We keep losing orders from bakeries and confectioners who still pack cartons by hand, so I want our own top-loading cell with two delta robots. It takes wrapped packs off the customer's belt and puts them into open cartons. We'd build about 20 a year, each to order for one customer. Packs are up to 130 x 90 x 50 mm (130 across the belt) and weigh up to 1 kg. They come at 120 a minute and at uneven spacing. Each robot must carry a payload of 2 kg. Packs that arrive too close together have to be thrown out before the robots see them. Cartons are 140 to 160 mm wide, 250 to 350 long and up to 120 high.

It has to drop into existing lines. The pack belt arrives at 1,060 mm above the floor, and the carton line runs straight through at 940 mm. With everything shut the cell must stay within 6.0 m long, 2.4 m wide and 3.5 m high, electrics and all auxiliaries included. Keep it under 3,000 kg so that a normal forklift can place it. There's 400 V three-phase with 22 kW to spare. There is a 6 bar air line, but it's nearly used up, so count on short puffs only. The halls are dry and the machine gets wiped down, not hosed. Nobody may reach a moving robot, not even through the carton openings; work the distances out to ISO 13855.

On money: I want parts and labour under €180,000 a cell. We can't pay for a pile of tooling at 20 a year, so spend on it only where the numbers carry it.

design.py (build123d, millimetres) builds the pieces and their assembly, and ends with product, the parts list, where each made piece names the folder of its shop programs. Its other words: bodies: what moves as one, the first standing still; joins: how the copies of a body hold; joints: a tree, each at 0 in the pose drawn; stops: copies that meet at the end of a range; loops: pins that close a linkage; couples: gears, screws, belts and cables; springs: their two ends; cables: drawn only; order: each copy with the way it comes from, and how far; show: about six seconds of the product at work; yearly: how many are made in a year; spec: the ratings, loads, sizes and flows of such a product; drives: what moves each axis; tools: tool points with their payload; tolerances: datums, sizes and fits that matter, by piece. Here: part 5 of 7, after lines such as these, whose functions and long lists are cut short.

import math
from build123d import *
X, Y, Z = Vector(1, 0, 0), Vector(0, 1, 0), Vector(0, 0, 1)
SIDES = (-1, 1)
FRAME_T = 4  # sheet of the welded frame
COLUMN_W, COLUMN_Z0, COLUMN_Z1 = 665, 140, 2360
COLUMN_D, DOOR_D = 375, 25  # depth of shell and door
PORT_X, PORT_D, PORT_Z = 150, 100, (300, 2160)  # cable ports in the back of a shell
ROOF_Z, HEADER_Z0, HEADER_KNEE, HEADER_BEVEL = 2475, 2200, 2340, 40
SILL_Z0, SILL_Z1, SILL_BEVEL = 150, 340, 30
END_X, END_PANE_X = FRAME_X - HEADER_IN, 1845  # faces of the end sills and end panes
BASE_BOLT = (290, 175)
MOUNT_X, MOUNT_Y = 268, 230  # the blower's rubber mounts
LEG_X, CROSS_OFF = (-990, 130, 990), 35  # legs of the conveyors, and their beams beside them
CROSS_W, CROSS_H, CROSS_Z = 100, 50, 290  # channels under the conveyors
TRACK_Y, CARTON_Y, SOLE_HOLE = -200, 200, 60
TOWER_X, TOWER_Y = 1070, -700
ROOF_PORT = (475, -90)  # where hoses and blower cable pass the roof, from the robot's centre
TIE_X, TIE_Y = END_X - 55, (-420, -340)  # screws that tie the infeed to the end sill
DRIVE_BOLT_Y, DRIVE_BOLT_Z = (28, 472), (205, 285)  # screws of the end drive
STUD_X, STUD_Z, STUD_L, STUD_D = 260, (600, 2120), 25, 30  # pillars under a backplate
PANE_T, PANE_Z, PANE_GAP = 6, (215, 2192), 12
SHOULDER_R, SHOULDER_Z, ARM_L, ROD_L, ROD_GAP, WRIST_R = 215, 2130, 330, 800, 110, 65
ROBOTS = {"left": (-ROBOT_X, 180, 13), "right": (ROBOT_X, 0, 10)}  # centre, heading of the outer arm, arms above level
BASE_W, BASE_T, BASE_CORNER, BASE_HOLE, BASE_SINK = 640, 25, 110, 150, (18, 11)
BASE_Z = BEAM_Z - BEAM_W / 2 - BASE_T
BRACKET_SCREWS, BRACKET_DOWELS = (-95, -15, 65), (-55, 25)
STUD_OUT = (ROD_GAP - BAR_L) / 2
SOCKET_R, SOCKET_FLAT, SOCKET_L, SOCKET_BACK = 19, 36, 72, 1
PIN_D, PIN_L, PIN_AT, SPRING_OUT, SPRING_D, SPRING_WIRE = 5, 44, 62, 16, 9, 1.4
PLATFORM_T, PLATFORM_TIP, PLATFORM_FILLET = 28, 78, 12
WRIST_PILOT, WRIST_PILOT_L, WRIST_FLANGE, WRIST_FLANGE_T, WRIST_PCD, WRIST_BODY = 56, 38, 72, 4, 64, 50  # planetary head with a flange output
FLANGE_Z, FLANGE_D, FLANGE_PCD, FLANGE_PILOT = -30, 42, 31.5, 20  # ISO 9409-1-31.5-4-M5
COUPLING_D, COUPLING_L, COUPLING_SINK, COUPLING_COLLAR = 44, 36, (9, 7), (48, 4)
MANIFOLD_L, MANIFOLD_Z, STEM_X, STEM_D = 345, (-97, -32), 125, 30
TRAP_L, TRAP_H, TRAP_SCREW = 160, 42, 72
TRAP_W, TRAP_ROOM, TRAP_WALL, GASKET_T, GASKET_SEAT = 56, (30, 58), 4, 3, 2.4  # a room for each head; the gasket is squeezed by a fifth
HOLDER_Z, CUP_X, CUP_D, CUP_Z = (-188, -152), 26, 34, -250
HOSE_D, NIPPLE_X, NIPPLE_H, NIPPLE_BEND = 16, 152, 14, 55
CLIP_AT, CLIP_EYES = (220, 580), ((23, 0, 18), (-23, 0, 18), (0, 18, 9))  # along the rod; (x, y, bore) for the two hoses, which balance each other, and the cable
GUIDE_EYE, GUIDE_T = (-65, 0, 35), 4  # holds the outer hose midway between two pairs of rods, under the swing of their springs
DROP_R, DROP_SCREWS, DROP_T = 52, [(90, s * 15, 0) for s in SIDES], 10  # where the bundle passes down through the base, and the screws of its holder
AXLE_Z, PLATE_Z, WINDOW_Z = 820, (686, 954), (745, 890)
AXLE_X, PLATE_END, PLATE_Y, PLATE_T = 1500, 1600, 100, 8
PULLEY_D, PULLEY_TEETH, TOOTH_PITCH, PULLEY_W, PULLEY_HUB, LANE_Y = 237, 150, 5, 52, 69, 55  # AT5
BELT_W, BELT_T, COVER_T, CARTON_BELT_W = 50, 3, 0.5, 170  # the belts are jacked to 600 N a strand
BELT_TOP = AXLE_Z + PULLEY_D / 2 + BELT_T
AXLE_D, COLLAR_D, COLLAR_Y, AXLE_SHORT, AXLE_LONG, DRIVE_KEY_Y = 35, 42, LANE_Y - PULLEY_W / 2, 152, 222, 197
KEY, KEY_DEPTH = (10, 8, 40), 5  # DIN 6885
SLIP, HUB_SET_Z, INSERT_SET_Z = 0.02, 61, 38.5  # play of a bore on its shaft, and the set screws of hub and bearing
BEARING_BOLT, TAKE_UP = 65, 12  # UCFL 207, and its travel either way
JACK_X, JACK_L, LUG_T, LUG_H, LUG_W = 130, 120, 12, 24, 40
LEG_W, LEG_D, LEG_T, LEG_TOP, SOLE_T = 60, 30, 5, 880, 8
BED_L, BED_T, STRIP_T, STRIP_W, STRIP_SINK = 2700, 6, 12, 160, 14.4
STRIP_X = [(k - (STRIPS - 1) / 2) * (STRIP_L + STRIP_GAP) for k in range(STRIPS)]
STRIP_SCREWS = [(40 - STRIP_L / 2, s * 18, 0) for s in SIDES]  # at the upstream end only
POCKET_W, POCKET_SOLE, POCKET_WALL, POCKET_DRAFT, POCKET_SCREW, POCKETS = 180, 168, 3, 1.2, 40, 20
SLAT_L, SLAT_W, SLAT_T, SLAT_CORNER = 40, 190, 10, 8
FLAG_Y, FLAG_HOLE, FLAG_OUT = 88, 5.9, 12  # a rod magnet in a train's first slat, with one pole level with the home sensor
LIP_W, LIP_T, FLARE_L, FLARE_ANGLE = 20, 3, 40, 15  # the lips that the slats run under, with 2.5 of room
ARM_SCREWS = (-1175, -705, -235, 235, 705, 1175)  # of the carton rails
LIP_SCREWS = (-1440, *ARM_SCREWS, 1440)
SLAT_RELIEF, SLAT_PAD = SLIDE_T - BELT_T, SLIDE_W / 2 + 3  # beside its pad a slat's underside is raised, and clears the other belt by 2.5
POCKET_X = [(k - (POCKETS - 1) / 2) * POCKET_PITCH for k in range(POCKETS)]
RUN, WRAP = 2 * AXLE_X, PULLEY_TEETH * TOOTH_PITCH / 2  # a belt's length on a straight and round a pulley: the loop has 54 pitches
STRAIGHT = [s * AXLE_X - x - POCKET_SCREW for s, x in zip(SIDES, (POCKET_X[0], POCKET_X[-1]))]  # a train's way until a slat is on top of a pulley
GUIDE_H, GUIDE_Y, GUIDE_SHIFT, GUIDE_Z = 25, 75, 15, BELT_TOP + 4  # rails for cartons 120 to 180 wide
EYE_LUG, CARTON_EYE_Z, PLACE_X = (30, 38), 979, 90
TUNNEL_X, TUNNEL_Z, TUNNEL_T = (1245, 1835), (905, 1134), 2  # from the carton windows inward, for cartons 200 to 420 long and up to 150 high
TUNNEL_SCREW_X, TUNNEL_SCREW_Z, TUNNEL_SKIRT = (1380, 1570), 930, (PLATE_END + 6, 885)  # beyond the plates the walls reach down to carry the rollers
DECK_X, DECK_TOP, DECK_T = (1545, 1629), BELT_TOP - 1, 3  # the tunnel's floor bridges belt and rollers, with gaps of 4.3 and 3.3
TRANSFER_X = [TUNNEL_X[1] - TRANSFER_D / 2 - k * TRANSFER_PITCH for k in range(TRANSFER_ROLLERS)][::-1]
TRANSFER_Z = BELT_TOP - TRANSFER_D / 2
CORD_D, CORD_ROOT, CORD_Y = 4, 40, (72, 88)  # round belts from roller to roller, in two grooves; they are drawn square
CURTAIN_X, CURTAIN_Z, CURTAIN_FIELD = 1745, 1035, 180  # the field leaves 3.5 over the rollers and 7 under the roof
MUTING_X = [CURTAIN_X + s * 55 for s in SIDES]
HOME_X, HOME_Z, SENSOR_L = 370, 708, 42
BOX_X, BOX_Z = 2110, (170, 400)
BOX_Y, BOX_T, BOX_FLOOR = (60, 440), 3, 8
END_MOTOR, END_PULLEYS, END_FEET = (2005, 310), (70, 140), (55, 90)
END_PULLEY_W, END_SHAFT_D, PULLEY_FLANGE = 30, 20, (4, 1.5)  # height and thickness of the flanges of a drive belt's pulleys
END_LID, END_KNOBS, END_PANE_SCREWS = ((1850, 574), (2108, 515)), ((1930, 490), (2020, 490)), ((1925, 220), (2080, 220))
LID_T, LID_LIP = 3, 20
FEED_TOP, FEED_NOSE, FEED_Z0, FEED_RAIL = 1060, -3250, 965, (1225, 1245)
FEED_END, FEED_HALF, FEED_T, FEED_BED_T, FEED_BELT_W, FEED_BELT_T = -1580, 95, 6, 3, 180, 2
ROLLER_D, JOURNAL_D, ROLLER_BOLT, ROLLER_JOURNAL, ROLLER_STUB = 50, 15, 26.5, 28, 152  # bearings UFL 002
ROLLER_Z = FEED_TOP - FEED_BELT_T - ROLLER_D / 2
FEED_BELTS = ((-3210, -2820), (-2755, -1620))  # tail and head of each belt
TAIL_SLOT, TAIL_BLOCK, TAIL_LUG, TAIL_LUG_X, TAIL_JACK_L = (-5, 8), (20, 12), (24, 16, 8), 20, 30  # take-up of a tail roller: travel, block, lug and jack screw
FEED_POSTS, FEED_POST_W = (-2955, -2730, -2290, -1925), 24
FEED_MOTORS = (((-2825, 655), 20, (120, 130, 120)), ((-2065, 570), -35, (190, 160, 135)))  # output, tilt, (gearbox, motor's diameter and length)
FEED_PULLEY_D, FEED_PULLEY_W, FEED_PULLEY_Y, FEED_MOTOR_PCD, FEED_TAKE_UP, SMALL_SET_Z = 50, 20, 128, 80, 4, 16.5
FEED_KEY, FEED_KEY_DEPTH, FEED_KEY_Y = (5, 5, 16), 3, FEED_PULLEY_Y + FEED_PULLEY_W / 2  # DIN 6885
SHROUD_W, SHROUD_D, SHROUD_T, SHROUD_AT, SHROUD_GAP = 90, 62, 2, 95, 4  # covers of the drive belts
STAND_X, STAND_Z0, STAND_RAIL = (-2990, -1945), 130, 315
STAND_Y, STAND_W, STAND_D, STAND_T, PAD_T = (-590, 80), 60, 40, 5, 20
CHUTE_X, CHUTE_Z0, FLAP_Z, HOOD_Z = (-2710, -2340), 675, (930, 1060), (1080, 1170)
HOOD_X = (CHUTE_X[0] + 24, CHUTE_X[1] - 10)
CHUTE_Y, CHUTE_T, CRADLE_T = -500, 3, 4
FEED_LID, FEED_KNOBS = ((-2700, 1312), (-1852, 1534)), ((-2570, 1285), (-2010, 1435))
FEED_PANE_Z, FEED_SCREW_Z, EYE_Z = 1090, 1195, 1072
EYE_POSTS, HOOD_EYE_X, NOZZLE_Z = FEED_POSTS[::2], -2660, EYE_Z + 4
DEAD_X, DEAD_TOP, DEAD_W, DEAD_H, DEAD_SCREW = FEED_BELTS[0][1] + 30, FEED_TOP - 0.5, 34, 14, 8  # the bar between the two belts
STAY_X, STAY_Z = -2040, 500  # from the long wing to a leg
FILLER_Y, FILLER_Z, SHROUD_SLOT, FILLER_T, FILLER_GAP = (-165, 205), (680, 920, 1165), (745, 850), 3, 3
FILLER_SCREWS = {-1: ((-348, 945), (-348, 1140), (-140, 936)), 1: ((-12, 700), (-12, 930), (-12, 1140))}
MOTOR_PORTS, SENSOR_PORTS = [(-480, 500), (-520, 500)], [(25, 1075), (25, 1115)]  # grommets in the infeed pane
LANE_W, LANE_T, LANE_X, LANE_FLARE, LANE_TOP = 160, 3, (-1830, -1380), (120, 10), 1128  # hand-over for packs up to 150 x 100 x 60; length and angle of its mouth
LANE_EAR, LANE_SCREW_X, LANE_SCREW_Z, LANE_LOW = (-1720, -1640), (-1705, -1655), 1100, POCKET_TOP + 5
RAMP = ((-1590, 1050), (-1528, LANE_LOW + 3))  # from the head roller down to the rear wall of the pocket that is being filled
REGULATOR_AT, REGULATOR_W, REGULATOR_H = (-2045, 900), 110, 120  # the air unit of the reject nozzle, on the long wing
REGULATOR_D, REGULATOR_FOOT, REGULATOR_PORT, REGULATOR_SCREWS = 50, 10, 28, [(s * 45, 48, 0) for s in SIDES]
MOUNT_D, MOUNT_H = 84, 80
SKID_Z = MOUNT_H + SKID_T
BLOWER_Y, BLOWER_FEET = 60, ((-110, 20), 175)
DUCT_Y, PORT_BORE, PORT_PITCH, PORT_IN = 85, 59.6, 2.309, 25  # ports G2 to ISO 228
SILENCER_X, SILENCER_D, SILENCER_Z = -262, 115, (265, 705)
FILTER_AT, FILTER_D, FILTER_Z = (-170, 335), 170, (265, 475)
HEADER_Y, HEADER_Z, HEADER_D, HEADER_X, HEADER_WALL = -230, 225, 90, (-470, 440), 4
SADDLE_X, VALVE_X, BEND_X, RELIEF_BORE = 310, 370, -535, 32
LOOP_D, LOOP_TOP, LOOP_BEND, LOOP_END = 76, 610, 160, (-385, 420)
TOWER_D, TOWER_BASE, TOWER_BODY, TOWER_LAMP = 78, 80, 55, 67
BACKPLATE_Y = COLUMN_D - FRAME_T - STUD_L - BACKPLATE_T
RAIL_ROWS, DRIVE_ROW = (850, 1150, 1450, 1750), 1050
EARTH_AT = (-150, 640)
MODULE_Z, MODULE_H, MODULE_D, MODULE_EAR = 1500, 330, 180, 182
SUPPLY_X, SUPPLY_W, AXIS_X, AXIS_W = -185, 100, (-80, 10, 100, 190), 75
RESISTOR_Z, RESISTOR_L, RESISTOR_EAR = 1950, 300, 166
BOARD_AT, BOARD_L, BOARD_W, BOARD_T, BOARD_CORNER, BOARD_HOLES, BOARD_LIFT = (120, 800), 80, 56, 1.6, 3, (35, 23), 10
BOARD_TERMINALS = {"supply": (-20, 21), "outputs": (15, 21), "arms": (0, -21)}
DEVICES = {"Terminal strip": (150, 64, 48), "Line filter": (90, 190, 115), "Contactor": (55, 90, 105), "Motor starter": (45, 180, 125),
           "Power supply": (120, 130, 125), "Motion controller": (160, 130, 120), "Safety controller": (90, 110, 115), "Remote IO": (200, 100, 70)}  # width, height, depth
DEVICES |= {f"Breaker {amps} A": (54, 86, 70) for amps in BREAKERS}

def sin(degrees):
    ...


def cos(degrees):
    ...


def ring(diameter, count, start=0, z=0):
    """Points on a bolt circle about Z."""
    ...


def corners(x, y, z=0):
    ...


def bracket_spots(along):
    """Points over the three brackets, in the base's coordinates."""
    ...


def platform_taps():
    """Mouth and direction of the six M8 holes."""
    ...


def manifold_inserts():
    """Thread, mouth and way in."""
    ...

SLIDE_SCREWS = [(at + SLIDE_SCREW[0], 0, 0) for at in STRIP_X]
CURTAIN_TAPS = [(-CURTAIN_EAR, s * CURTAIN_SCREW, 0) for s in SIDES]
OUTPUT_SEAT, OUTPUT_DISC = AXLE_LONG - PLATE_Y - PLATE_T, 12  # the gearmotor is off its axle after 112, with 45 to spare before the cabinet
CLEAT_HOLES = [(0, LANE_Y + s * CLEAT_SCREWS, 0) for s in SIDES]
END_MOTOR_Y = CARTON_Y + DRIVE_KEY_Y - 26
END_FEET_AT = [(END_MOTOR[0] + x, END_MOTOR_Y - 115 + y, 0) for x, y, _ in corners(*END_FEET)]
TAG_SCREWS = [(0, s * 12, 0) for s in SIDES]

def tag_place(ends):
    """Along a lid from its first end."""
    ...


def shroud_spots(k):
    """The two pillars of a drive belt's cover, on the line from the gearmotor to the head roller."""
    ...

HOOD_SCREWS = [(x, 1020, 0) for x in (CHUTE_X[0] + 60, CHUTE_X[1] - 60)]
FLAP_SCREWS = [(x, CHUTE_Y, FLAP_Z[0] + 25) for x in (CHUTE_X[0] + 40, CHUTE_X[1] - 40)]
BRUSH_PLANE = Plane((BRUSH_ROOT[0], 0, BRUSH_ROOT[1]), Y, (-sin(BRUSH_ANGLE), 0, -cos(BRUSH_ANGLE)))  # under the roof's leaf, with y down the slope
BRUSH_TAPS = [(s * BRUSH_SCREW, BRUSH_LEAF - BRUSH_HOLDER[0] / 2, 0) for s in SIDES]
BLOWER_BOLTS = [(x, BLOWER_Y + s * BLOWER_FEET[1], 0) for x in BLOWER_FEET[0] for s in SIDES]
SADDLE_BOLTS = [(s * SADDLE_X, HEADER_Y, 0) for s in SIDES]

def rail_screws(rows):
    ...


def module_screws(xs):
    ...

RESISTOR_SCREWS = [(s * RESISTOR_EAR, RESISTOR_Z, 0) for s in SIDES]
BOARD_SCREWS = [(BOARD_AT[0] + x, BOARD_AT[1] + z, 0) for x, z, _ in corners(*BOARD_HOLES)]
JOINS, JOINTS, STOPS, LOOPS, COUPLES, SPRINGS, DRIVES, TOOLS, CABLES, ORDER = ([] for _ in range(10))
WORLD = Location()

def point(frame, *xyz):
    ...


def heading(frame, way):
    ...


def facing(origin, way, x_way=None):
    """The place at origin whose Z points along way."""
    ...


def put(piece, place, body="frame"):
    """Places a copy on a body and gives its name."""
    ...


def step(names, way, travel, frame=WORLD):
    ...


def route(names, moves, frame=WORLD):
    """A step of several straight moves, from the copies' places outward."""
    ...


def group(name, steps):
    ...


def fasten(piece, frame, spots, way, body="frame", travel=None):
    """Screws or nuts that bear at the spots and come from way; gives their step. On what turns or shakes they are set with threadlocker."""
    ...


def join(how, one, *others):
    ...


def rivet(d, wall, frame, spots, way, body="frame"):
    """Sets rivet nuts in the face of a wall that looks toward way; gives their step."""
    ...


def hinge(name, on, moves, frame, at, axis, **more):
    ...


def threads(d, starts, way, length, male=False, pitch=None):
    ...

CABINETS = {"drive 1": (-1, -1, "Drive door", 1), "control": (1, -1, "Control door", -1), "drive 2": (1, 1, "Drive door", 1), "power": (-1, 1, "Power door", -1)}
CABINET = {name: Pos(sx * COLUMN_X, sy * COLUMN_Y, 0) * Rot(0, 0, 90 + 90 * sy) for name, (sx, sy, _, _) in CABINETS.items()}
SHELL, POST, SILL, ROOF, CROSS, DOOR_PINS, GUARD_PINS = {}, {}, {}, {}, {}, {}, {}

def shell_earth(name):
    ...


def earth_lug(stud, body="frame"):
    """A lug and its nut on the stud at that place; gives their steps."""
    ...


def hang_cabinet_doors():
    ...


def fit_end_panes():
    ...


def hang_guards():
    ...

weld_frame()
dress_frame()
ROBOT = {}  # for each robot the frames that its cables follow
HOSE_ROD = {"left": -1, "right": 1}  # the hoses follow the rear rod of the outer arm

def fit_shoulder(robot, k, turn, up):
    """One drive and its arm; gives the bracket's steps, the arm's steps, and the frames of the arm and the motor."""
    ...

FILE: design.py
def fit_rods(robot, k, turn, elbow, wrist):
    """One pair of rods with its springs; gives their steps and the frame of the rod that takes hose clips."""
    steps, frames, rings, across = [], [], [], Vector(heading(turn, Y))
    rear = facing(elbow + across * HOSE_ROD[robot] * ROD_GAP / 2, wrist - elbow, across)
    for s, letter in zip(SIDES, "ab"):
        body, top, low = f"{robot} rod {k}{letter}", elbow + across * s * ROD_GAP / 2, wrist + across * s * ROD_GAP / 2
        ends = [facing(top, low - top, across * -s), facing(low, top - low, across * -s)]
        tube = put("Rod tube", ends[0] * Pos(0, 0, SOCKET_L), body)
        bench = [step(tube, Z, 10)]
        if k == 1 and s == HOSE_ROD[robot]:
            clips = [put("Hose clip", rear * Pos(0, 0, z), body) for z in CLIP_AT]
            join("glue", tube, *clips)
            bench += [step(clips[0], -Z, 200, ends[0]), step(clips[1], Z, 200, ends[0])]
        for end in ends:
            cup = end * facing((0, 0, 0), X)
            head, liner = put("Rod socket", end, body), put("Socket liner", cup, body)
            rings.append(put("Snap ring", cup, body))
            pin = put("Spring pin", end * facing((0, 0, PIN_AT), Y), body)
            contact = put("Contact pin", cup, body)
            join("glue", tube, head)  # with a conductive adhesive on the bare spigot, in a jig with two balls that sets length and twist
            join("press", head, liner, pin, contact)  # the springs keep the liner on its floor
            bench += [step(head, -Z, 50, end), step(liner, X, 20, end), step(pin, Y, 40, end), step(contact, -X, 20, end)]
        steps += [group(body, bench), route(f"@{body}", [s * Y * 130, (-100, 0, -60), s * Y * 400, -Z * 150, s * Y * 1100], turn) if k == 1 else step(f"@{body}", across * s, 30)]
        frames.append(ends)
        JOINTS.append({"name": f"{robot} elbow {k}{letter}", "type": "ball", "on": f"{robot} arm {k}", "moves": body, "at": point(ends[0], 0, 0, 0), "axis": heading(ends[0], X)})
        if k == 1 and s < 0:
            JOINTS.append({"name": f"{robot} wrist ball", "type": "ball", "on": body, "moves": f"{robot} platform", "at": point(ends[1], 0, 0, 0), "axis": heading(ends[1], X)})
        else:
            LOOPS.append({"type": "ball", "between": [body, f"{robot} platform"], "at": point(ends[1], 0, 0, 0), "axis": heading(ends[1], X)})
    steps.append({"put": rings, "in_place": "opened"})
    springs = []
    for end in frames[0]:
        for s in SIDES:
            springs.append(put("Rod spring", end * facing((PIN_D / 2, s * SPRING_OUT, PIN_AT), X), f"{robot} rod {k}a"))
            SPRINGS.append({"copy": springs[-1], "from": [f"{robot} rod {k}a", point(end, PIN_D / 2, s * SPRING_OUT, PIN_AT)],
                            "to": [f"{robot} rod {k}b", point(end, ROD_GAP - PIN_D / 2, s * SPRING_OUT, PIN_AT)]})
            steps.append(step(springs[-1], s * Y, 20, end))
    return steps, rear


def fit_hand(robot, at):
    """Platform, wrist drive and gripper; gives the platform's steps and the gripper's."""
    body, tool, h = f"{robot} platform", f"{robot} gripper", PLATFORM_T / 2
    platform = put("Platform", at, body)
    studs = [put("Ball stud", at * facing(mouth - way * STUD_OUT, -way, Z), body) for mouth, way in platform_taps()]
    motor = [put("Wrist motor", at * Pos(0, 0, h), body), put("Wrist shaft", at, tool)]
    screws = ring(WRIST_PCD, 6, 30, h + WRIST_FLANGE_T)
    bench = [step(platform, Z, 10), *(step(stud, -way, 20, at) for stud, (_, way) in zip(studs, platform_taps())), step(motor, Z, 60), step(put("Hose guide", at, body), -X, 40, at),
             fasten("Cap screw M4x12", at, screws[:2] + screws[4:], Z, body), fasten("Cap screw M4x16", at * Pos(0, 0, GUIDE_T), screws[2:4], Z, body)]
    dowel, coupling = put("Diamond pin 5", at * Pos(FLANGE_PCD / 2, 0, FLANGE_Z), tool), put("Tool coupling", at, tool)
    manifold, trap = put("Manifold", at, tool), put("Dust trap", at * Pos(0, 0, MANIFOLD_Z[0]), tool)
    gasket = put("Trap gasket", at * Pos(0, 0, MANIFOLD_Z[0] - GASKET_SEAT), tool)
    holders = [put("Cup holder", at * Pos(s * STEM_X, 0), tool) for s in SIDES]
    elbows = [put("Hose elbow", at * Rot(0, 0, 90 + 90 * s) * Pos(-NIPPLE_X, 0, MANIFOLD_Z[1]), tool) for s in SIDES]
    cups = [[put("Suction cup", at * Pos(s * STEM_X, 0) * Pos(spot), tool) for spot in corners(CUP_X, CUP_X, HOLDER_Z[0])] for s in SIDES]
    inserts = [(put(f"Insert M{d}", at * facing(mouth, way), tool), way) for d, mouth, way in manifold_inserts()]
    join("glue", manifold, coupling, *holders, *(insert for insert, _ in inserts))
    join("glue", trap, gasket)
    join("press", coupling, dowel)
    for holder, four in zip(holders, cups):
        join("press", holder, *four)
    gripper = [group(f"{robot} trap", [step(trap, Z, 10), step(gasket, Z, 10)]),
               group(tool, [step(manifold, Z, 10), step(coupling, -Z, 80), step(dowel, Z, 20), *(step(insert, -way, 20, at) for insert, way in inserts), step(holders, -Z, 30),
                            step(elbows, Z, 20), step(f"@{robot} trap", -Z, 20), fasten("Cap screw M5x20", at, [(s * TRAP_SCREW, 0, MANIFOLD_Z[0] - 10) for s in SIDES], -Z, tool, 55),
                            step(cups[0] + cups[1], -Z, 20)]),
               step(f"@{tool}", -Z, 60), fasten("Cap screw M5x35", at, ring(FLANGE_PCD, 4, 45, FLANGE_Z - COUPLING_L + COUPLING_SINK[1]), -Z, tool, 130)]
    hinge(f"{robot} rotation", body, tool, at, (0, 0, 0), Z, range=[-180, 180])
    DRIVES.append({"joint": f"{robot} rotation", "by": motor, "rated": 4.5, "peak": 12, "speed": 1500, "brake": False})
    TOOLS.append({"on": manifold, "at": point(at, 0, 0, CUP_Z), "payload_kg": 2})
    return [group(body, bench), step(f"@{body}", -Z, 100)], gripper


def fit_robot(robot):
    x, outer, up = ROBOTS[robot]
    centre = Pos(x, 0, 0) * Rot(0, 0, outer)
    elbow_r, elbow_z = SHOULDER_R + ARM_L * cos(up), SHOULDER_Z + ARM_L * sin(up)
    wrist_z = elbow_z - math.sqrt(ROD_L ** 2 - (elbow_r - WRIST_R) ** 2)
    base = put("Robot base", centre * Pos(0, 0, BASE_Z))
    head, arms, rods, frames = [step(base, Z, 10)], [], [], {"centre": centre, "hand": centre * Pos(0, 0, wrist_z), "shoulders": []}
    for k in (1, 2, 3):
        turn = centre * Rot(0, 0, 120 * (k - 1))
        drive, limb, swung, motor = fit_shoulder(robot, k, turn, up)
        pair, rod = fit_rods(robot, k, turn, Vector(point(turn, elbow_r, 0, elbow_z)), Vector(point(turn, WRIST_R, 0, wrist_z)))
        ORDER.append(group(f"{robot} drive {k}", drive))
        head.append(step(f"@{robot} drive {k}", -Z, 30))
        arms, rods = arms + limb, rods + pair
        frames["shoulders"].append({"turn": turn, "motor": motor, "arm": swung, "rod": rod})
    head.append(fasten("Cap screw M10x35", centre * Pos(0, 0, BASE_Z + BASE_T - BASE_SINK[1]), bracket_spots(BRACKET_SCREWS), Z, travel=50))
    top = centre * Pos(0, 0, BASE_Z + BASE_T)
    head += [step(put("Bundle holder", top), Z, 20), fasten("Cap screw M5x20", top * Pos(0, 0, DROP_T), DROP_SCREWS, Z)]
    hand, gripper = fit_hand(robot, frames["hand"])
    bolts = [route(fasten("Cap screw M12x45", centre, [(k * BASE_BOLT[0], s * BASE_BOLT[1], BASE_Z) for k in SIDES], -Z)["put"],
                   [-Z * 60, s * Y * 500, -Z * 600, s * Y * 600], centre) for s in SIDES]
    ORDER.extend([group(f"{robot} head", head), step(f"@{robot} head", -Z, 400), *bolts, *arms, *hand, *rods, *gripper])
    ROBOT[robot] = frames


for robot in ROBOTS:
    fit_robot(robot)


def across(x, y, z, way=1, x_way=X):
    """The place of a round part whose Z lies along the cell's +Y, or with way -1 along -Y."""
    return facing((x, y, z), way * Y, x_way)


def set_screw(seat, z, shaft, body, travel=20):
    """Its tip bears on the shaft, from the +Y side of the part at seat; gives its step."""
    d, length = (6, 8) if shaft >= 20 else (4, 4)
    return fasten(f"Set screw M{d}x{length}", seat, [(0, shaft / 2 + length, z)], Y, body, travel)


def belt_between(piece, first, second, y):
    """Lays a belt from the wheel at (x, z) first to the one at second."""
    return put(piece, across(first[0], y, first[1], 1, Vector(second[0] - first[0], 0, second[1] - first[1]).normalized()))


def fit_lid(piece, ends, knobs, walls):
    """A lid between the panes on two walls, with its nuts, its knobs and the tag of its switch; gives the steps."""
    (x0, z0), (x1, z1) = ends
    at = Pos(x0, sum(walls) / 2, z0) * Rot(0, -math.degrees(math.atan2(z1 - z0, x1 - x0)), 0)
    cover, seat = put(piece, at), at * Pos(tag_place(ends), 0, -LID_T)
    spots = {s: [(x, y, z) for x, z in knobs] for s, y in zip(SIDES, walls)}
    bench = [step(cover, Z, 10), *(rivet(6, cover, WORLD, spots[s], s * Y) for s in SIDES), step(put("Lid tag", seat), -Z, 20, seat),
             fasten("Button screw M4x12", seat * Pos(0, 0, LID_T), TAG_SCREWS, Z)]
    return [group(piece.lower(), bench), step(f"@{piece.lower()}", Z, 150), *(fasten("Star knob", Pos(s * PANE_T * Y), spots[s], s * Y, travel=24) for s in SIDES)]


def conveyor_frame(y):
    """Plates, bed, legs and wear strips; gives the steps and the two plates."""
    top, outer = BELT_TOP - BELT_T, PLATE_Y + PLATE_T
    sides = [put("Track plate", across(0, y + s * (PLATE_Y + PLATE_T / 2) + PLATE_T / 2, 0, -1)) for s in SIDES]
    bed, strips = put("Track bed", Pos(0, y, top - STRIP_T)), [put("Wear strip", Pos(x, y, top)) for x in STRIP_X]
    soles = [put("Track sole", Pos(x, y, CROSS_Z)) for x in LEG_X]
    steps = [step(bed, Z, 10)]
    for s, side in zip(SIDES, sides):
        legs = [put("Track leg", Pos(x, y + s * outer, CROSS_Z + SOLE_T) * Rot(0, 0, 90 - 90 * s)) for x in LEG_X]
        lug = put("Jack lug", facing((JACK_X - AXLE_X, y + s * outer, AXLE_Z), X, -s * Z))
        join("weld", side, bed, lug, *legs)
        for leg, sole in zip(legs, soles):
            join("weld", sole, leg)
        steps += [step(side, s * Y, 20), step([*legs, lug], s * Y, 40)]
    screws = [(at + x, y + dy, top - 0.48) for at in STRIP_X for x, dy, _ in STRIP_SCREWS]
    return steps + [step(soles, -Z, 20), step(strips, Z, 30), fasten("Countersunk screw M6x20", WORLD, screws, Z)], sides


def fit_axle(body, end, y, piece, wheels, drive_side=0, motor=False):
    """A shaft with its pulleys (on its -Y and +Y side) and its bearings; gives the steps and the copies that others need."""
    x, way, outer = end * AXLE_X, drive_side or 1, PLATE_Y + PLATE_T
    shaft = put(piece, across(x, y, AXLE_Z, way), body)
    keys = [put("Axle key", across(x + AXLE_D / 2 - KEY_DEPTH, y + at, AXLE_Z), body) for at in (-LANE_Y, LANE_Y, *([drive_side * DRIVE_KEY_Y] if drive_side else []))]
    join("press", shaft, *keys)
    bench, parts, bolts, steps = [step(shaft, Z, 10), step(keys if motor else keys[:2], X, 20)], {"shaft": shaft}, [], []
    for s, idler in zip(SIDES, wheels):
        seat = across(x, y + s * COLLAR_Y, AXLE_Z, s)
        wheel = [put("Idler hub", seat, body), put("Idler pulley", seat, idler)] if idler else [put("Track pulley", seat, body)]
        bench += [step(wheel, s * Y, AXLE_LONG), set_screw(seat, HUB_SET_Z, AXLE_D, body)]
        parts[s] = wheel[-1]
        if idler:
            hinge(idler, body, idler, seat, (0, 0, PULLEY_W / 2), s * Z)
    for s in SIDES:
        seat = across(x, y + s * outer, AXLE_Z, s)
        if motor and s == drive_side:
            unit = parts["motor"] = [put("Track gearmotor", across(x, y + s * outer, AXLE_Z, s, -end * X)), put("Track output", seat, body)]
        else:
            unit = [put("Bearing housing", seat), put("Bearing insert", seat, body)]
        bolts.append(route(fasten("Hex bolt M12x40", seat, [(0, k * BEARING_BOLT, -PLATE_T) for k in SIDES], -Z)["put"], [-s * Y * 45, end * X * 200]))
        steps += [step(unit, s * Y, OUTPUT_SEAT + 3), fasten("Nut M12", seat, [(0, k * BEARING_BOLT, 16) for k in SIDES], Z)]
        if unit == parts.get("motor"):
            steps.append(fasten("Cap screw M10x35", seat, [(0, 0, OUTPUT_SEAT + OUTPUT_DISC)], Z, body, 65))
        else:
            steps.append(set_screw(seat, INSERT_SET_Z, AXLE_D, body))
        if end < 0:
            jack = Pos(x, y + s * (outer + LUG_H / 2 - 1), AXLE_Z)
            steps += [fasten("Nut M10", jack, [(JACK_X + LUG_T, 0, 0)], X),
                      route(fasten(f"Hex bolt M10x{JACK_L}", jack, [(45 + JACK_L, 0, 0)], X)["put"], [X * JACK_L, s * Y * 6, Z * 300])]
    hinge(body, "frame", body, WORLD, (x, y, AXLE_Z), Y)
    if drive_side and not motor:
        steps.append(step(keys[2], X, 20))
    return [*bolts, group(body, bench), step(f"@{body}", end * X, 240), *steps], parts


TRAINS = {"A": (-1, 1), "B": (1, -1)}  # the side of a train's belt, and whether it stands on the upper run (1) or the return


def fit_train(letter):
    """A slat and a pocket on each cleat of a belt; gives the cleats, the slats' steps and the pockets'."""
    (side, run), body, slats, pockets, screws = TRAINS[letter], f"train {letter}", [], [], []
    at = Pos(0, TRACK_Y, AXLE_Z) * Rot(0, 90 - 90 * run, 0) * Pos(0, 0, BELT_TOP - AXLE_Z)
    cleats = put("Belt cleats", at * Pos(POCKET_SCREW, 0) * Rot(0, 0, 90 - 90 * side), body)
    for x in POCKET_X:
        seat = at * Pos(x + POCKET_SCREW, 0) * Rot(0, 0, 90 - 90 * side)
        slats.append(put("Slat", seat, body))
        pockets.append(put("Pocket", at * Pos(x, 0, SLAT_T), body))
        screws += fasten("Button screw M5x12", seat * Pos(0, 0, SLAT_T + POCKET_WALL), CLEAT_HOLES, Z, body)["put"]
    flag = put("Home magnet", seat * Pos(0, FLAG_Y, -FLAG_OUT), body)
    join("press", slats[-1], flag)
    # Only the belt ties the slats together, so they run on round both pulleys without end, under the infeed and past the home sensor; a pocket
    # swings on a radius of 206 there, clear of infeed and frame. The joint is that part of the way on which all 20 run straight
    JOINTS.append({"name": body, "type": "slide", "on": "frame", "moves": body, "at": point(at, 0, 0, 0), "axis": heading(at, X), "range": STRAIGHT})
    return cleats, [step(slats, Z, 30, at), step(flag, Z, 30, at)], [step(pockets, Z, 80, at), step(screws, Z, 120, at)]


def edge_screws(y, side, up, places):
    """The screws along the upper (1) or lower edge of a conveyor's plate, over a strip; gives their step."""
    return fasten("Button screw M4x12", WORLD, [(x, y + side * (PLATE_Y + PLATE_T / 2), PLATE_Z[up > 0] + up * LIP_T) for x in places], up * Z)


def fit_racetrack():
    steps, _ = conveyor_frame(TRACK_Y)
    right, a = fit_axle("axle A", 1, TRACK_Y, "Drive axle", (None, "idler B"), -1, True)
    left, b = fit_axle("axle B", -1, TRACK_Y, "Drive axle", ("idler A", None), -1, True)
    rail = Pos(0, TRACK_Y, BELT_TOP + SLAT_RELIEF)
    steps += [step(put("Slide rail", rail), Z, 30), fasten("Countersunk screw M5x25", rail * Pos(0, 0, -0.4), SLIDE_SCREWS, Z), *right, *left]
    slats, pockets = [], []
    for (letter, (s, _)), own, other in zip(TRAINS.items(), (a, b), (b, a)):
        belt = belt_between("Track belt", (-AXLE_X, AXLE_Z), (AXLE_X, AXLE_Z), TRACK_Y + s * LANE_Y)
        cleats, first, last = fit_train(letter)
        slats, pockets = slats + first, pockets + last
        steps.append({"put": [belt, cleats], "in_place": "threaded"})
        DRIVES.append({"joint": f"axle {letter}", "by": own["motor"], "rated": 43, "peak": 80, "speed": 700, "brake": False})
        COUPLES.append({"follows": f"idler {letter}", "drive": f"axle {letter}", "between": [other[s], own[s]], "belt": belt})
        COUPLES.append({"follows": f"train {letter}", "drive": f"axle {letter}", "ratio": WRAP / 180, "between": [cleats, own[s]], "belt": belt})
    steps += slats
    for s in SIDES:
        for up in SIDES:
            lip = put("Guide lip", facing((0, TRACK_Y + s * (PLATE_Y + PLATE_T - LIP_W / 2), PLATE_Z[up > 0]), up * Z, s * up * X))
            steps += [step(lip, up * Z, 60), edge_screws(TRACK_Y, s, up, LIP_SCREWS)]
        seat = across(HOME_X, TRACK_Y + s * (PLATE_Y + PLATE_T), HOME_Z, s)
        steps.append(step(put("Home sensor", seat), Z, 30, seat))
    install("racetrack", TRACK_Y, steps + pockets)


def install(name, y, steps):
    bolts = fasten("Hex bolt M10x25", WORLD, [(x + CROSS_OFF, y + s * SOLE_HOLE, CROSS_Z + SOLE_T) for x in LEG_X for s in SIDES], Z)["put"]
    ORDER.extend([group(name, steps), route(f"@{name}", [Z * 60, X * 3700]), route(bolts, [Z * 90, X * 80, Y * math.copysign(1000, y)])])


def tunnel_side(end, s, x, z):
    """On the outside of a tunnel's front (-1) or rear wall, with X toward the end of the cell."""
    return across(end * x, CARTON_Y + s * (PLATE_Y + PLATE_T + TUNNEL_T), z, s, end * X)


TRANSFERS = {-1: "carton in", 1: "carton out"}

def fit_tunnel(end):
    """A tunnel with its floor, rollers, gives its steps on the bench."""
    at, name = Pos(0, CARTON_Y, 0) * Rot(0, 0, 90 - 90 * end), TRANSFERS[end]
    tunnel, wall, floor = put("Carton tunnel", at), put("Tunnel wall", at), put("Tunnel floor", at * Pos(0, 0, DECK_TOP))
    join("weld", tunnel, wall, floor)
    join("weld", wall, floor)
    bench, rollers = [step(tunnel, Z, 10), step(floor, -Y, 20, at), step(wall, -Y, 20, at)], []
    for k, x in enumerate(TRANSFER_X):
        body, kind, seat = f"{name} {k + 1}", "Transfer" if k else "Motor roller", across(end * x, CARTON_Y, TRANSFER_Z)
        rollers.append([put(f"{kind} axle", seat), put(f"{kind} shell", seat, body)])
        hinge(body, "frame", body, seat, (0, 0, 0), Z)
        bench.append(step(rollers[k], -Z, 60))
        if k:
            cord = belt_between("Round belt", (end * TRANSFER_X[k - 1], TRANSFER_Z), (end * x, TRANSFER_Z), CARTON_Y + CORD_Y[k % 2])
            bench.append({"put": [cord], "in_place": "threaded"})
            COUPLES.append({"follows": body, "drive": f"{name} {k}", "between": [rollers[k][1], rollers[k - 1][1]], "belt": cord})
    DRIVES.append({"joint": f"{name} 1", "by": rollers[0], "rated": 1.2, "peak": 3, "speed": 1400, "brake": False})
    for s in SIDES:
        seat, eyes = tunnel_side(end, s, CURTAIN_X, CURTAIN_Z), [tunnel_side(end, s, x, CARTON_EYE_Z) for x in MUTING_X]
        bench += [fasten("Hex bolt M8x16", WORLD, [tunnel_side(end, s, x, TRANSFER_Z).position for x in TRANSFER_X], s * Y),
                  step(put("Light curtain", seat), Z, 20, seat), fasten("Button screw M5x10", seat * Pos(0, 0, -TUNNEL_T), CURTAIN_TAPS, -Z),
                  step([put("Muting sensor", eye) for eye in eyes], s * Y, 30), *(fasten("Sensor nut", eye, [(0, 0, -TUNNEL_T)], -Z) for eye in eyes)]
    return [group(f"tunnel {end}", bench), step(f"@tunnel {end}", Z, 100),
            *(fasten("Button screw M6x10", WORLD, [tunnel_side(end, s, x, TUNNEL_SCREW_Z).position for x in TUNNEL_SCREW_X], s * Y) for s in SIDES)]


def fit_carton_lane():
    """The rails that guide the cartons, and a tunnel with its light curtain at each end; gives the steps."""
    steps = []
    for s in SIDES:
        rail = put("Carton rail", across(0, CARTON_Y + s * GUIDE_Y, GUIDE_Z + GUIDE_H / 2, s, -s * X))
        arms = [put("Rail arm", Pos(x, CARTON_Y + s * (GUIDE_Y + LIP_T), PLATE_Z[1]) * Rot(0, 0, 90 - 90 * s)) for x in ARM_SCREWS]
        join("weld", rail, *arms)
        steps += [group(f"carton rail {s}", [step(rail, Z, 10), step(arms, s * Y, 20)]), step(f"@carton rail {s}", Z, 50), edge_screws(CARTON_Y, s, 1, ARM_SCREWS)]
    return steps + fit_tunnel(-1) + fit_tunnel(1)


def fit_carton_belt():
    steps, sides = conveyor_frame(CARTON_Y)
    head, a = fit_axle("carton head", 1, CARTON_Y, "Drive axle", (None, None), 1)
    tail, b = fit_axle("carton tail", -1, CARTON_Y, "Tail axle", (None, None))
    belt = belt_between("Carton belt", (-AXLE_X, AXLE_Z), (AXLE_X, AXLE_Z), CARTON_Y)
    seat = across(AXLE_X, CARTON_Y + DRIVE_KEY_Y - END_PULLEY_W / 2, AXLE_Z)
    large = put("Large pulley", seat, "carton head")
    stations, y = [x + PLACE_X for x, _, _ in ROBOTS.values()], CARTON_Y + PLATE_Y + PLATE_T
    lugs, eyes = [put("Photocell lug", across(x, y, PLATE_Z[1], -1)) for x in stations], [put("Photocell", across(x, y, CARTON_EYE_Z)) for x in stations]
    join("weld", sides[1], *lugs)
    install("carton conveyor", CARTON_Y, [*steps, step(lugs, Z, 20), *head, *tail, {"put": [belt], "in_place": "threaded"}, step(large, Y, 100),
                                          set_screw(seat, END_PULLEY_W / 2, AXLE_D, "carton head", 60), *fit_carton_lane(), step(eyes, Y, 30)])
    COUPLES.append({"follows": "carton tail", "drive": "carton head", "between": [b[1], a[1]], "belt": belt})
    return large


def fit_end_drive(large):
    y, (x, z) = CARTON_Y + DRIVE_KEY_Y, END_MOTOR
    box, floor = put("Drive box", WORLD), put("Drive floor", Pos(0, 0, BOX_Z[0]))
    seat = across(x, END_MOTOR_Y, z)
    motor = [put("End gearmotor", seat), put("End shaft", seat, "carton motor")]
    stub = across(x, y - END_PULLEY_W / 2, z)
    small = put("Small pulley", stub, "carton motor")
    belt = belt_between("End belt", END_MOTOR, (AXLE_X, AXLE_Z), y)
    join("weld", box, floor)
    ORDER.extend([group("end motor", [step(motor, Z, 10), step(small, Y, 40), set_screw(stub, END_PULLEY_W / 2, END_SHAFT_D, "carton motor", 30)]),
                  group("end drive", [step(box, Z, 10), step(floor, -Z, 20), step("@end motor", Z, 250), fasten("Hex bolt M8x20", Pos(0, 0, BOX_Z[0]), END_FEET_AT, -Z)]),
                  step("@end drive", X, 50), fasten("Hex bolt M8x20", WORLD, [(END_X + BOX_T, at, h) for at in DRIVE_BOLT_Y for h in DRIVE_BOLT_Z], X),
                  {"put": [belt], "in_place": "threaded"}])
    for s, wall in zip(SIDES, BOX_Y):
        pane = put("Drive pane", across(0, wall + (s + 1) * PANE_T / 2, 0, -1))
        spots = [(at, wall, h) for at, h in END_PANE_SCREWS]
        ORDER.extend([rivet(6, box, WORLD, spots, s * Y), step(pane, s * Y, 20), fasten("Long pane screw", Pos(s * PANE_T * Y), spots, s * Y)])
    ORDER.extend(fit_lid("Drive lid", END_LID, END_KNOBS, BOX_Y))
    hinge("carton motor", "frame", "carton motor", seat, (0, 0, 0), Z)
    COUPLES.append({"follows": "carton motor", "drive": "carton head", "between": [small, large], "belt": belt})
    DRIVES.append({"joint": "carton head", "by": motor, "rated": 40, "peak": 80, "speed": 280, "brake": False})


fit_racetrack()
CARTON_PULLEY = fit_carton_belt()
fit_end_panes()
fit_end_drive(CARTON_PULLEY)


FEED_MOTOR = []
REGULATOR = across(REGULATOR_AT[0], TRACK_Y + FEED_HALF, REGULATOR_AT[1], -1)


def weld_stand():
    """Legs, rails, side plates and chute of the infeed; gives the steps."""
    (y0, y1), outer = STAND_Y, FEED_HALF + FEED_T
    steps, legs, tops, lows = [], {}, [], []
    for x in STAND_X:
        bars = [put("Stand bar", facing((x, y0 + STAND_D, z), Y, X)) for z in (FEED_Z0, SILL_Z1)]
        for y, turn, way in ((y0, 0, -Y), (y1, 180, Y)):
            at = Pos(x, y, STAND_Z0) * Rot(0, 0, turn)
            legs[x, y], pad = put("Stand leg", at), put("Stand pad", at)
            join("weld", legs[x, y], pad, *bars)
            steps += [step(legs[x, y], way, 20), step(pad, -Z, 20)]
        steps.append(step(bars, -X, 80) if x == STAND_X[0] else step(bars[1], X, 80))
        tops.append(bars[0]), lows.append(bars[1])
    rail, cradle = put("Stand rail", facing((STAND_X[0] + STAND_W / 2, y0, STAND_RAIL), X, -Z)), put("Bin cradle", WORLD)
    tray, tie = put("Cable tray", Pos(sum(STAND_X) / 2, y0 + STAND_D / 2 - 5, STAND_RAIL + STAND_W / 2)), put("Tie plate", Pos(0, 0, SILL_Z1))
    sides = [put(piece, across(0, y, 0, -1)) for piece, y in (("Feed front plate", TRACK_Y - FEED_HALF), ("Feed rear plate", TRACK_Y + outer))]
    beds = [put(piece, Pos(sum(ends) / 2, TRACK_Y, FEED_TOP - FEED_BELT_T)) for piece, ends in zip(("Short bed", "Long bed"), FEED_BELTS)]
    chute, stay = put("Reject chute", WORLD), put("Wing stay", Pos(0, 0, STAY_Z))
    join("weld", rail, *(legs[x, y0] for x in STAND_X), cradle, tray)
    join("weld", lows[1], tie)
    join("weld", sides[0], chute)
    join("weld", stay, sides[1], legs[STAND_X[1], y1])
    lugs = [[put("Tail lug", facing((tail + TAIL_LUG_X, TRACK_Y + s * outer, ROLLER_Z), X, -s * Z)) for tail, _ in FEED_BELTS] for s in SIDES]
    for side, two in zip(sides, lugs):
        join("weld", side, *beds, *tops, *two)
    spots = [(x, y + s * (STAND_D / 2 + 2), 0) for x in STAND_X for y, s in ((y0, 1), (y1, -1))]
    return steps + [step(rail, -Y, 60), step(cradle, Y, 60), step(tray, -Y, 60), step(tie, X, 100), step(sides, Z, 500), step(tops[1], X, 420), step(beds, Z, 200),
                    *(step(two, s * Y, 20) for s, two in zip(SIDES, lugs)), step(chute, -Y, 20), step(stay, Y, 200),
                    step([put("Lock nut M16", Pos(x, y, STAND_Z0 - PAD_T) * Rot(180, 0, 0)) for x, y, _ in spots], -Z, 20), step([put("Stand foot", Pos(spot)) for spot in spots], -Z, 70)]


def fit_feed_belt(k):
    """Rollers, belt and drive of one of the two belts; gives their steps and the shroud's."""
    (tail, head), (spot, tilt, _), outer, size = FEED_BELTS[k], FEED_MOTORS[k], FEED_HALF + FEED_T, ("Short", "Long")[k]
    drum, idler, output = (f"feed {k + 1} {part}" for part in ("head", "tail", "motor"))
    roller = put("Head roller", across(head, TRACK_Y, ROLLER_Z), drum)
    steps = [step(roller, Z, 60)]
    for s in SIDES:
        seat = across(head, TRACK_Y + s * outer, ROLLER_Z, s, Z)
        unit = [put("Small housing", seat), put("Small insert", seat, drum)]
        steps += [step(unit, s * Y, 60), fasten("Cap screw M6x12", seat, [(0, n * ROLLER_BOLT, 6) for n in SIDES], Z), set_screw(seat, SMALL_SET_Z, JOURNAL_D, drum)]
    at = across(tail, TRACK_Y, ROLLER_Z)
    loose = [put("Roller axle", at), put("Roller shell", at, idler)]
    steps.append(step(loose, Z, 60))
    for s in SIDES:
        seat = across(tail, TRACK_Y + s * outer, ROLLER_Z, s)
        jack = seat * Pos(0, 0, TAIL_LUG[1] / 2)
        steps += [step(put("Tail block", seat), Z, 20, seat), fasten("Hex bolt M8x30", seat, [(0, 0, TAIL_BLOCK[1])], Z), fasten("Nut M6", jack, [(TAIL_LUG_X + TAIL_LUG[2], 0, 0)], X, travel=10),
                  route(fasten(f"Hex bolt M6x{TAIL_JACK_L}", jack, [(TAIL_BLOCK[0] / 2 + TAIL_JACK_L, 0, 0)], X)["put"], [X * 24, Z * 30], seat)]
    band = belt_between(f"{size} band", (tail, ROLLER_Z), (head, ROLLER_Z), TRACK_Y)
    seat = across(spot[0], TRACK_Y + FEED_HALF, spot[1], 1, Vector(cos(tilt), 0, sin(tilt)))
    motor = [put(("First gearmotor", "Second gearmotor")[k], seat), put(("First output", "Second output")[k], seat, output)]
    stubs = {output: seat * Pos(0, 0, FEED_PULLEY_Y - FEED_HALF), drum: across(head, TRACK_Y + FEED_PULLEY_Y, ROLLER_Z)}
    wheels = [put("Feed pulley", stub, body) for body, stub in stubs.items()]
    belt = belt_between(f"{size} drive belt", spot, (head, ROLLER_Z), TRACK_Y + FEED_KEY_Y)
    pillars = [put("Shroud pillar", across(x, TRACK_Y + outer, z)) for x, z, _ in shroud_spots(k)]
    cover = put(f"{size} shroud", across(spot[0], TRACK_Y + outer + SHROUD_D, spot[1], 1, Vector(head - spot[0], 0, ROLLER_Z - spot[1]).normalized()))
    key = put("Roller key", across(head + JOURNAL_D / 2 - FEED_KEY_DEPTH, TRACK_Y + FEED_KEY_Y, ROLLER_Z), drum)
    join("press", roller, key)
    steps += [{"put": [band], "in_place": "threaded"}, route(motor, [-Y * 58, -Z * 125, X * SIDES[1 - k] * 340, Y * 600]),
              fasten("Cap screw M6x16", seat, ring(FEED_MOTOR_PCD, 4, 45, FEED_T), Z), step(key, X, 10), step(wheels, Y, 30),
              *(set_screw(stub, FEED_PULLEY_W / 2, JOURNAL_D, body) for body, stub in stubs.items()),
              {"put": [belt], "in_place": "threaded"}, step(pillars, Y, 20)]
    shut = [route(cover, [Y * 62, -X * 200, Y * 300]) if k else step(cover, Y, 64), fasten("Button screw M6x12", WORLD, [(x, TRACK_Y + outer + SHROUD_D, z) for x, z, _ in shroud_spots(k)], Y)]
    for name, place in ((drum, (head, TRACK_Y, ROLLER_Z)), (idler, (tail, TRACK_Y, ROLLER_Z)), (output, (spot[0], TRACK_Y + FEED_HALF, spot[1]))):
        hinge(name, "frame", name, WORLD, place, Y)
    COUPLES.extend([{"follows": idler, "drive": drum, "between": [loose[1], roller], "belt": band}, {"follows": output, "drive": drum, "between": wheels, "belt": belt}])
    DRIVES.append({"joint": drum, "by": motor, "rated": (4.5, 5)[k], "peak": (9, 10)[k], "speed": (1680, 2700)[k], "brake": False})
    FEED_MOTOR.append(seat)
    return steps, shut


def fit_infeed():
    outer = FEED_HALF + FEED_T
    steps, belts, shrouds = weld_stand(), *zip(fit_feed_belt(0), fit_feed_belt(1))
    wall = TRACK_Y + outer + CHUTE_T
    nozzle, eye, spots = across(sum(CHUTE_X) / 2, wall, NOZZLE_Z), across(HOOD_EYE_X, wall, NOZZLE_Z), [(x + 12, y, z) for x, y, z in FLAP_SCREWS]
    hood, cheeks = put("Reject hood", WORLD), [put("Hood cheek", facing((x, 0, 0), X, Y)) for x in (HOOD_X[0], HOOD_X[1] - CHUTE_T)]
    join("weld", hood, *cheeks)
    steps += [*belts[0], *belts[1], step(put("Air regulator", REGULATOR), -Y, 20), fasten("Cap screw M6x16", REGULATOR * Pos(0, 0, REGULATOR_FOOT), REGULATOR_SCREWS, Z),
              step(put("Dead bar", Pos(DEAD_X, TRACK_Y, DEAD_TOP)), Z, 100),
              *(fasten("Button screw M4x16", WORLD, [(DEAD_X, TRACK_Y + s * outer, DEAD_TOP - DEAD_SCREW)], s * Y) for s in SIDES), *shrouds[0],
              group("hood", [step(hood, Z, 10), step(cheeks, -Z, 120), step([put("Reject nozzle", nozzle), put("Photocell", eye)], Y, 30),
                             fasten("Nozzle nut", nozzle, [(0, 0, -CHUTE_T)], -Z), fasten("Sensor nut", eye, [(0, 0, -CHUTE_T)], -Z)]),
              step("@hood", Y, 500), fasten("Button screw M6x10", WORLD, [(x, wall, z) for x, z, _ in HOOD_SCREWS], Y),
              step([put("Photocell", across(x, TRACK_Y + outer, EYE_Z)) for x in EYE_POSTS], Y, 30), rivet(6, "Reject chute-1", WORLD, spots, -Y),
              step(put("Chute flap", across(0, CHUTE_Y, 0, -1)), -Y, 20), fasten("Long pane screw", Pos(-PANE_T * Y), spots, -Y)]
    for s in SIDES:
        y = TRACK_Y + s * (outer + PANE_T)
        steps += [step(put("Feed pane", across(0, y + (1 - s) * PANE_T / 2, 0, -1)), Z, 300), fasten("Pane screw", WORLD, [(x, y, FEED_SCREW_Z) for x in FEED_POSTS], s * Y)]
    steps += fit_lid("Feed lid", FEED_LID, FEED_KNOBS, (TRACK_Y - outer, TRACK_Y + outer))
    box = put("Reject bin", WORLD)
    join("rests", "Bin cradle-1", box)
    ORDER.extend([group("infeed", steps), step("@infeed", -X, 400), route(fasten("Hex bolt M8x20", WORLD, [(-TIE_X, y, SILL_Z1 + FEED_T) for y in TIE_Y], Z)["put"], [Z * 30, X * 700, -Y * 900]),
                  route(box, [Z * 2, Y * 700])])
    for s, piece, way_in, screws_in in ((-1, "Front filler", [-Z * 250, -Y * 210, Z * 1000], [X * 60, -Y * 200]), (1, "Rear filler", [Y * 120, Z * 1000], [X * 60, Z * 500])):
        sheet, spots = put(piece, facing((-END_PANE_X - FILLER_T, 0, 0), X, Y)), [(-END_PANE_X, *spot) for spot in FILLER_SCREWS[s]]
        ORDER.extend([group(piece.lower(), [step(sheet, Z, 10), rivet(6, sheet, WORLD, spots, X)]), route(f"@{piece.lower()}", [*way_in, -X * 400]),
                      route(fasten("Long pane screw", Pos(PANE_T * X), spots, X)["put"], [*screws_in, X * 700, -Y * 1200])])
    bushes = [put("Beam grommet", facing((PANE_T - END_PANE_X, *spot), -X)) for spot in MOTOR_PORTS + SENSOR_PORTS]
    join("snap", "Infeed pane-1", *bushes)
    ORDER.extend([step(bushes, -X, 20), *shrouds[1]])


def fit_hand_over():
    """Guides, ramp and brush, which lead a pack from the second belt into a pocket; they lift off as one, inside the cell."""
    at, ((x0, z0), (x1, z1)) = Pos(0, TRACK_Y, 0), RAMP
    roof, guides, seat = put("Lane roof", at), [put(piece, at) for piece in ("Front guide", "Rear guide")], at * BRUSH_PLANE.location
    ramp = put("Lane ramp", at * Pos(x0, 0, z0) * Rot(0, math.degrees(math.atan2(z0 - z1, x1 - x0)), 0))
    join("weld", roof, *guides)
    join("weld", ramp, *guides)
    ORDER.extend([group("hand-over", [step(roof, Z, 10), step(guides, -Z, 60), step(ramp, -Z, 60), step(put("Stop brush", seat), Y, 160, seat),
                                      fasten("Button screw M5x10", seat * Pos(0, 0, -LANE_T), BRUSH_TAPS, -Z)]), route("@hand-over", [Z * 130, X * 700, -Y * 1200]),
                  *(route(fasten("Button screw M6x10", at, [(x, s * (FEED_HALF + FEED_T + LANE_T), LANE_SCREW_Z) for x in LANE_SCREW_X], s * Y)["put"], [s * Y * 20, Z * 100, X * 700, -Y * 1200]) for s in SIDES)])


fit_infeed()
fit_hand_over()


def port_thread(start, way, male=False):
    """Elbow and filter are set upright by their union nuts."""
    return threads(PORT_BORE, [start], way, PORT_IN + 4 * (not male), male, PORT_PITCH)


def fit_blower(robot):
    at = Pos(ROBOTS[robot][0], 0, ROOF_Z)
    line, top = at * Pos(0, HEADER_Y, HEADER_Z), at * Pos(0, 0, SKID_Z)
    mounts, skid = [put("Rubber mount", at * Pos(spot)) for spot in corners(MOUNT_X, MOUNT_Y)], put("Blower skid", at * Pos(0, 0, MOUNT_H))
    clips = [put("Pipe clip", line * Pos(s * SADDLE_X, 0)) for s in SIDES]
    blower, elbow, canister = put("Blower", at), put("Outlet elbow", at), put("Inlet filter", at)
    silencer = put("Silencer", at * Pos(SILENCER_X, BLOWER_Y - DUCT_Y, SILENCER_Z[0]))
    tube, relief, valve, bend = put("Vacuum pipe", line), put("Relief valve", line * Pos(VALVE_X, 0)), put("Vacuum valve", line), put("Pipe elbow", line)
    hose, grommet = put("Suction hose", at), put("Grommet", at * Pos(*ROOF_PORT, -FRAME_T))
    band = put("Hose clamp", at * Pos(LOOP_END[0], FILTER_AT[1], LOOP_END[1] + 8))
    join("clamp", tube, *clips)
    join("glue", tube, relief, valve, bend)
    join("glue", bend, hose)
    join("press", hose, canister)
    join("clamp", hose, band)
    join("snap", ROOF[-1 if robot == "left" else 1], grommet)
    ORDER.extend([step(grommet, Z, 20), step(mounts, Z, 30),
                  group(f"{robot} skid", [step(skid, Z, 10), rivet(10, skid, top, BLOWER_BOLTS, Z), step(clips, Z, 20), fasten("Hex bolt M10x20", at * Pos(0, 0, MOUNT_H), SADDLE_BOLTS, -Z)]),
                  step(f"@{robot} skid", Z, 20),
                  fasten("Hex bolt M10x16", top, corners(MOUNT_X, MOUNT_Y), Z), step(blower, Z, 50), fasten("Hex bolt M10x25", top * Pos(0, 0, 8), BLOWER_BOLTS, Z),
                  route(elbow, [-X * 40, Z * 500]), step(silencer, Z, 40), step(canister, Y, 60), route(tube, [X * 820 * (1 if robot == "right" else -1), Z * 300]),
                  route(relief, [X * 110, Z * 300]), route(valve, [X * 40, Z * 300]), route(bend, [-X * 40, Z * 300]),
                  group(f"{robot} hose", [step(hose, Z, 10), step(band, -Z, 30)]), step(f"@{robot} hose", Z, 40)])


def fit_tower():
    at = Pos(TOWER_X, TOWER_Y, ROOF_Z)
    tiers = [put("Tower base", at), put("Tower body", at * Pos(0, 0, TOWER_BASE))]
    tiers += [put(f"{colour} lamp", at * Pos(0, 0, TOWER_BASE + TOWER_BODY + k * TOWER_LAMP)) for k, colour in enumerate(("Green", "Amber", "Red"))]
    ORDER.extend([step(tiers, Z, 30), route(fasten("Ring nut", at, [(0, 0, -FRAME_T)], -Z)["put"], [-Z * 400, -Y * 500])])


for robot in ROBOTS:
    fit_blower(robot)
fit_tower()


# What is on the rails: (label, piece, x, z)
DRIVE_RAIL = [("terminals", "Terminal strip", -125, DRIVE_ROW), ("io", "Remote IO", 100, DRIVE_ROW)]
ON_RAILS = {
    "drive 1": DRIVE_RAIL, "drive 2": DRIVE_RAIL,
    "power": [("mains", "Terminal strip", -120, 850), ("terminals", "Terminal strip", 120, 850), ("main breaker", "Breaker 40 A", -170, 1150), ("filter", "Line filter", -20, 1150),
              ("supply breaker", "Breaker 6 A", 140, 1150), ("contactor 1", "Contactor", -20, 1450), ("contactor 2", "Contactor", -170, 1450), ("supply", "Power supply", 160, 1450),
              ("drive 1 breaker", "Breaker 16 A", -95, 1450), ("drive 2 breaker", "Breaker 16 A", 55, 1450),
              ("left starter", "Motor starter", -130, 1750), ("right starter", "Motor starter", -30, 1750), ("io", "Remote IO", 120, 1750)],
    "control": [("terminals", "Terminal strip", 0, 850), ("io", "Remote IO", -110, 1150), ("panel io", "Remote IO", 110, 1150), ("safety", "Safety controller", 0, 1450),
                ("controller", "Motion controller", 0, 1750)],
}
AXIS_MODULES = {"drive 1": 4, "drive 2": 3}
TERMINALS = {}  # for each device the free terminals, in its cabinet's coordinates


def terminals(x, z, width, reach, depth):
    """Places for cable ends in two rows, from the middle outward."""
    columns = sorted(range(10 - int(width / 2), int(width / 2) - 8, 15), key=abs)
    return [(x + dx, BACKPLATE_Y - depth, z + s * reach) for dx in columns for s in SIDES]


def fit_backplate(name):
    at, drives = CABINET[name], name in AXIS_MODULES
    face = at * facing((0, BACKPLATE_Y, 0), -Y, X)
    rows = [DRIVE_ROW] if drives else RAIL_ROWS
    rails = {z: put("Mounting rail", face * Pos(0, z)) for z in rows}
    sheet, xs = put("Drive backplate" if drives else "Rail backplate", face), [SUPPLY_X, *AXIS_X[:AXIS_MODULES.get(name, 0)]]
    ears = module_screws(xs) + RESISTOR_SCREWS if drives else []
    steps = [step(sheet, Z, 10), rivet(5, sheet, face, rail_screws(rows) + ears, Z), rivet(6, sheet, face, [(*EARTH_AT, 0)], Z),
             step(rails.values(), Z, 20, face), fasten("Button screw M5x12", face * Pos(0, 0, 1), rail_screws(rows), Z),
             step(put("Earth lug", face * Pos(*EARTH_AT)), Z, 10, face), fasten("Button screw M6x12", face, [(*EARTH_AT, 1)], Z)]
    devices = []
    for label, piece, x, z in ON_RAILS[name]:
        devices.append(put(piece, face * Pos(x, z)))
        join("snap", rails[z], devices[-1])
        width, height, depth = DEVICES[piece]
        TERMINALS[name, label] = terminals(x, z, width, height / 2 - 6, depth - 12)
    if drives:
        for k, x in enumerate(xs):
            devices.append(put("Axis module" if k else "Supply module", face * Pos(x, MODULE_Z)))
            TERMINALS[name, k] = terminals(x, MODULE_Z, (AXIS_W if k else SUPPLY_W) - 10, MODULE_H / 2 - 17, MODULE_D)
        devices.append(put("Braking resistor", face * Pos(0, RESISTOR_Z)))
        TERMINALS[name, "resistor"] = [(15 - RESISTOR_L / 2, BACKPLATE_Y - 40, RESISTOR_Z)]
        for label, (x, z) in BOARD_TERMINALS.items():
            TERMINALS[name, label] = [(BOARD_AT[0] + x + dx, BACKPLATE_Y - BOARD_LIFT - BOARD_T - 10, BOARD_AT[1] + z) for dx in (0, -5, 5)]
    steps.append(step(devices, Z, 20, face))
    if drives:
        steps += [fasten("Button screw M5x12", face * Pos(0, 0, 3), ears, Z), fasten("Board spacer", face, BOARD_SCREWS, Z),
                  step(put("Joint monitor", face * Pos(*BOARD_AT, BOARD_LIFT)), Z, 10, face), fasten("Cap screw M3x6", face * Pos(0, 0, BOARD_LIFT + BOARD_T), BOARD_SCREWS, Z)]
    entries = [put("Cable entry", at * facing((s * PORT_X, COLUMN_D - FRAME_T, COLUMN_Z0 + z), Y, X)) for s in SIDES for z in PORT_Z]
    join("snap", SHELL[name], *entries)
    ORDER.extend([step(entries, Y, 20, at), *earth_lug(shell_earth(name)), group(f"{name} backplate", steps), step(f"@{name} backplate", -Y, 400, at),
                  fasten("Hex bolt M8x20", face, [(s * STUD_X, z, 0) for s in SIDES for z in STUD_Z], Z)])


for name in CABINETS:
    fit_backplate(name)


hang_guards()
hang_cabinet_doors()
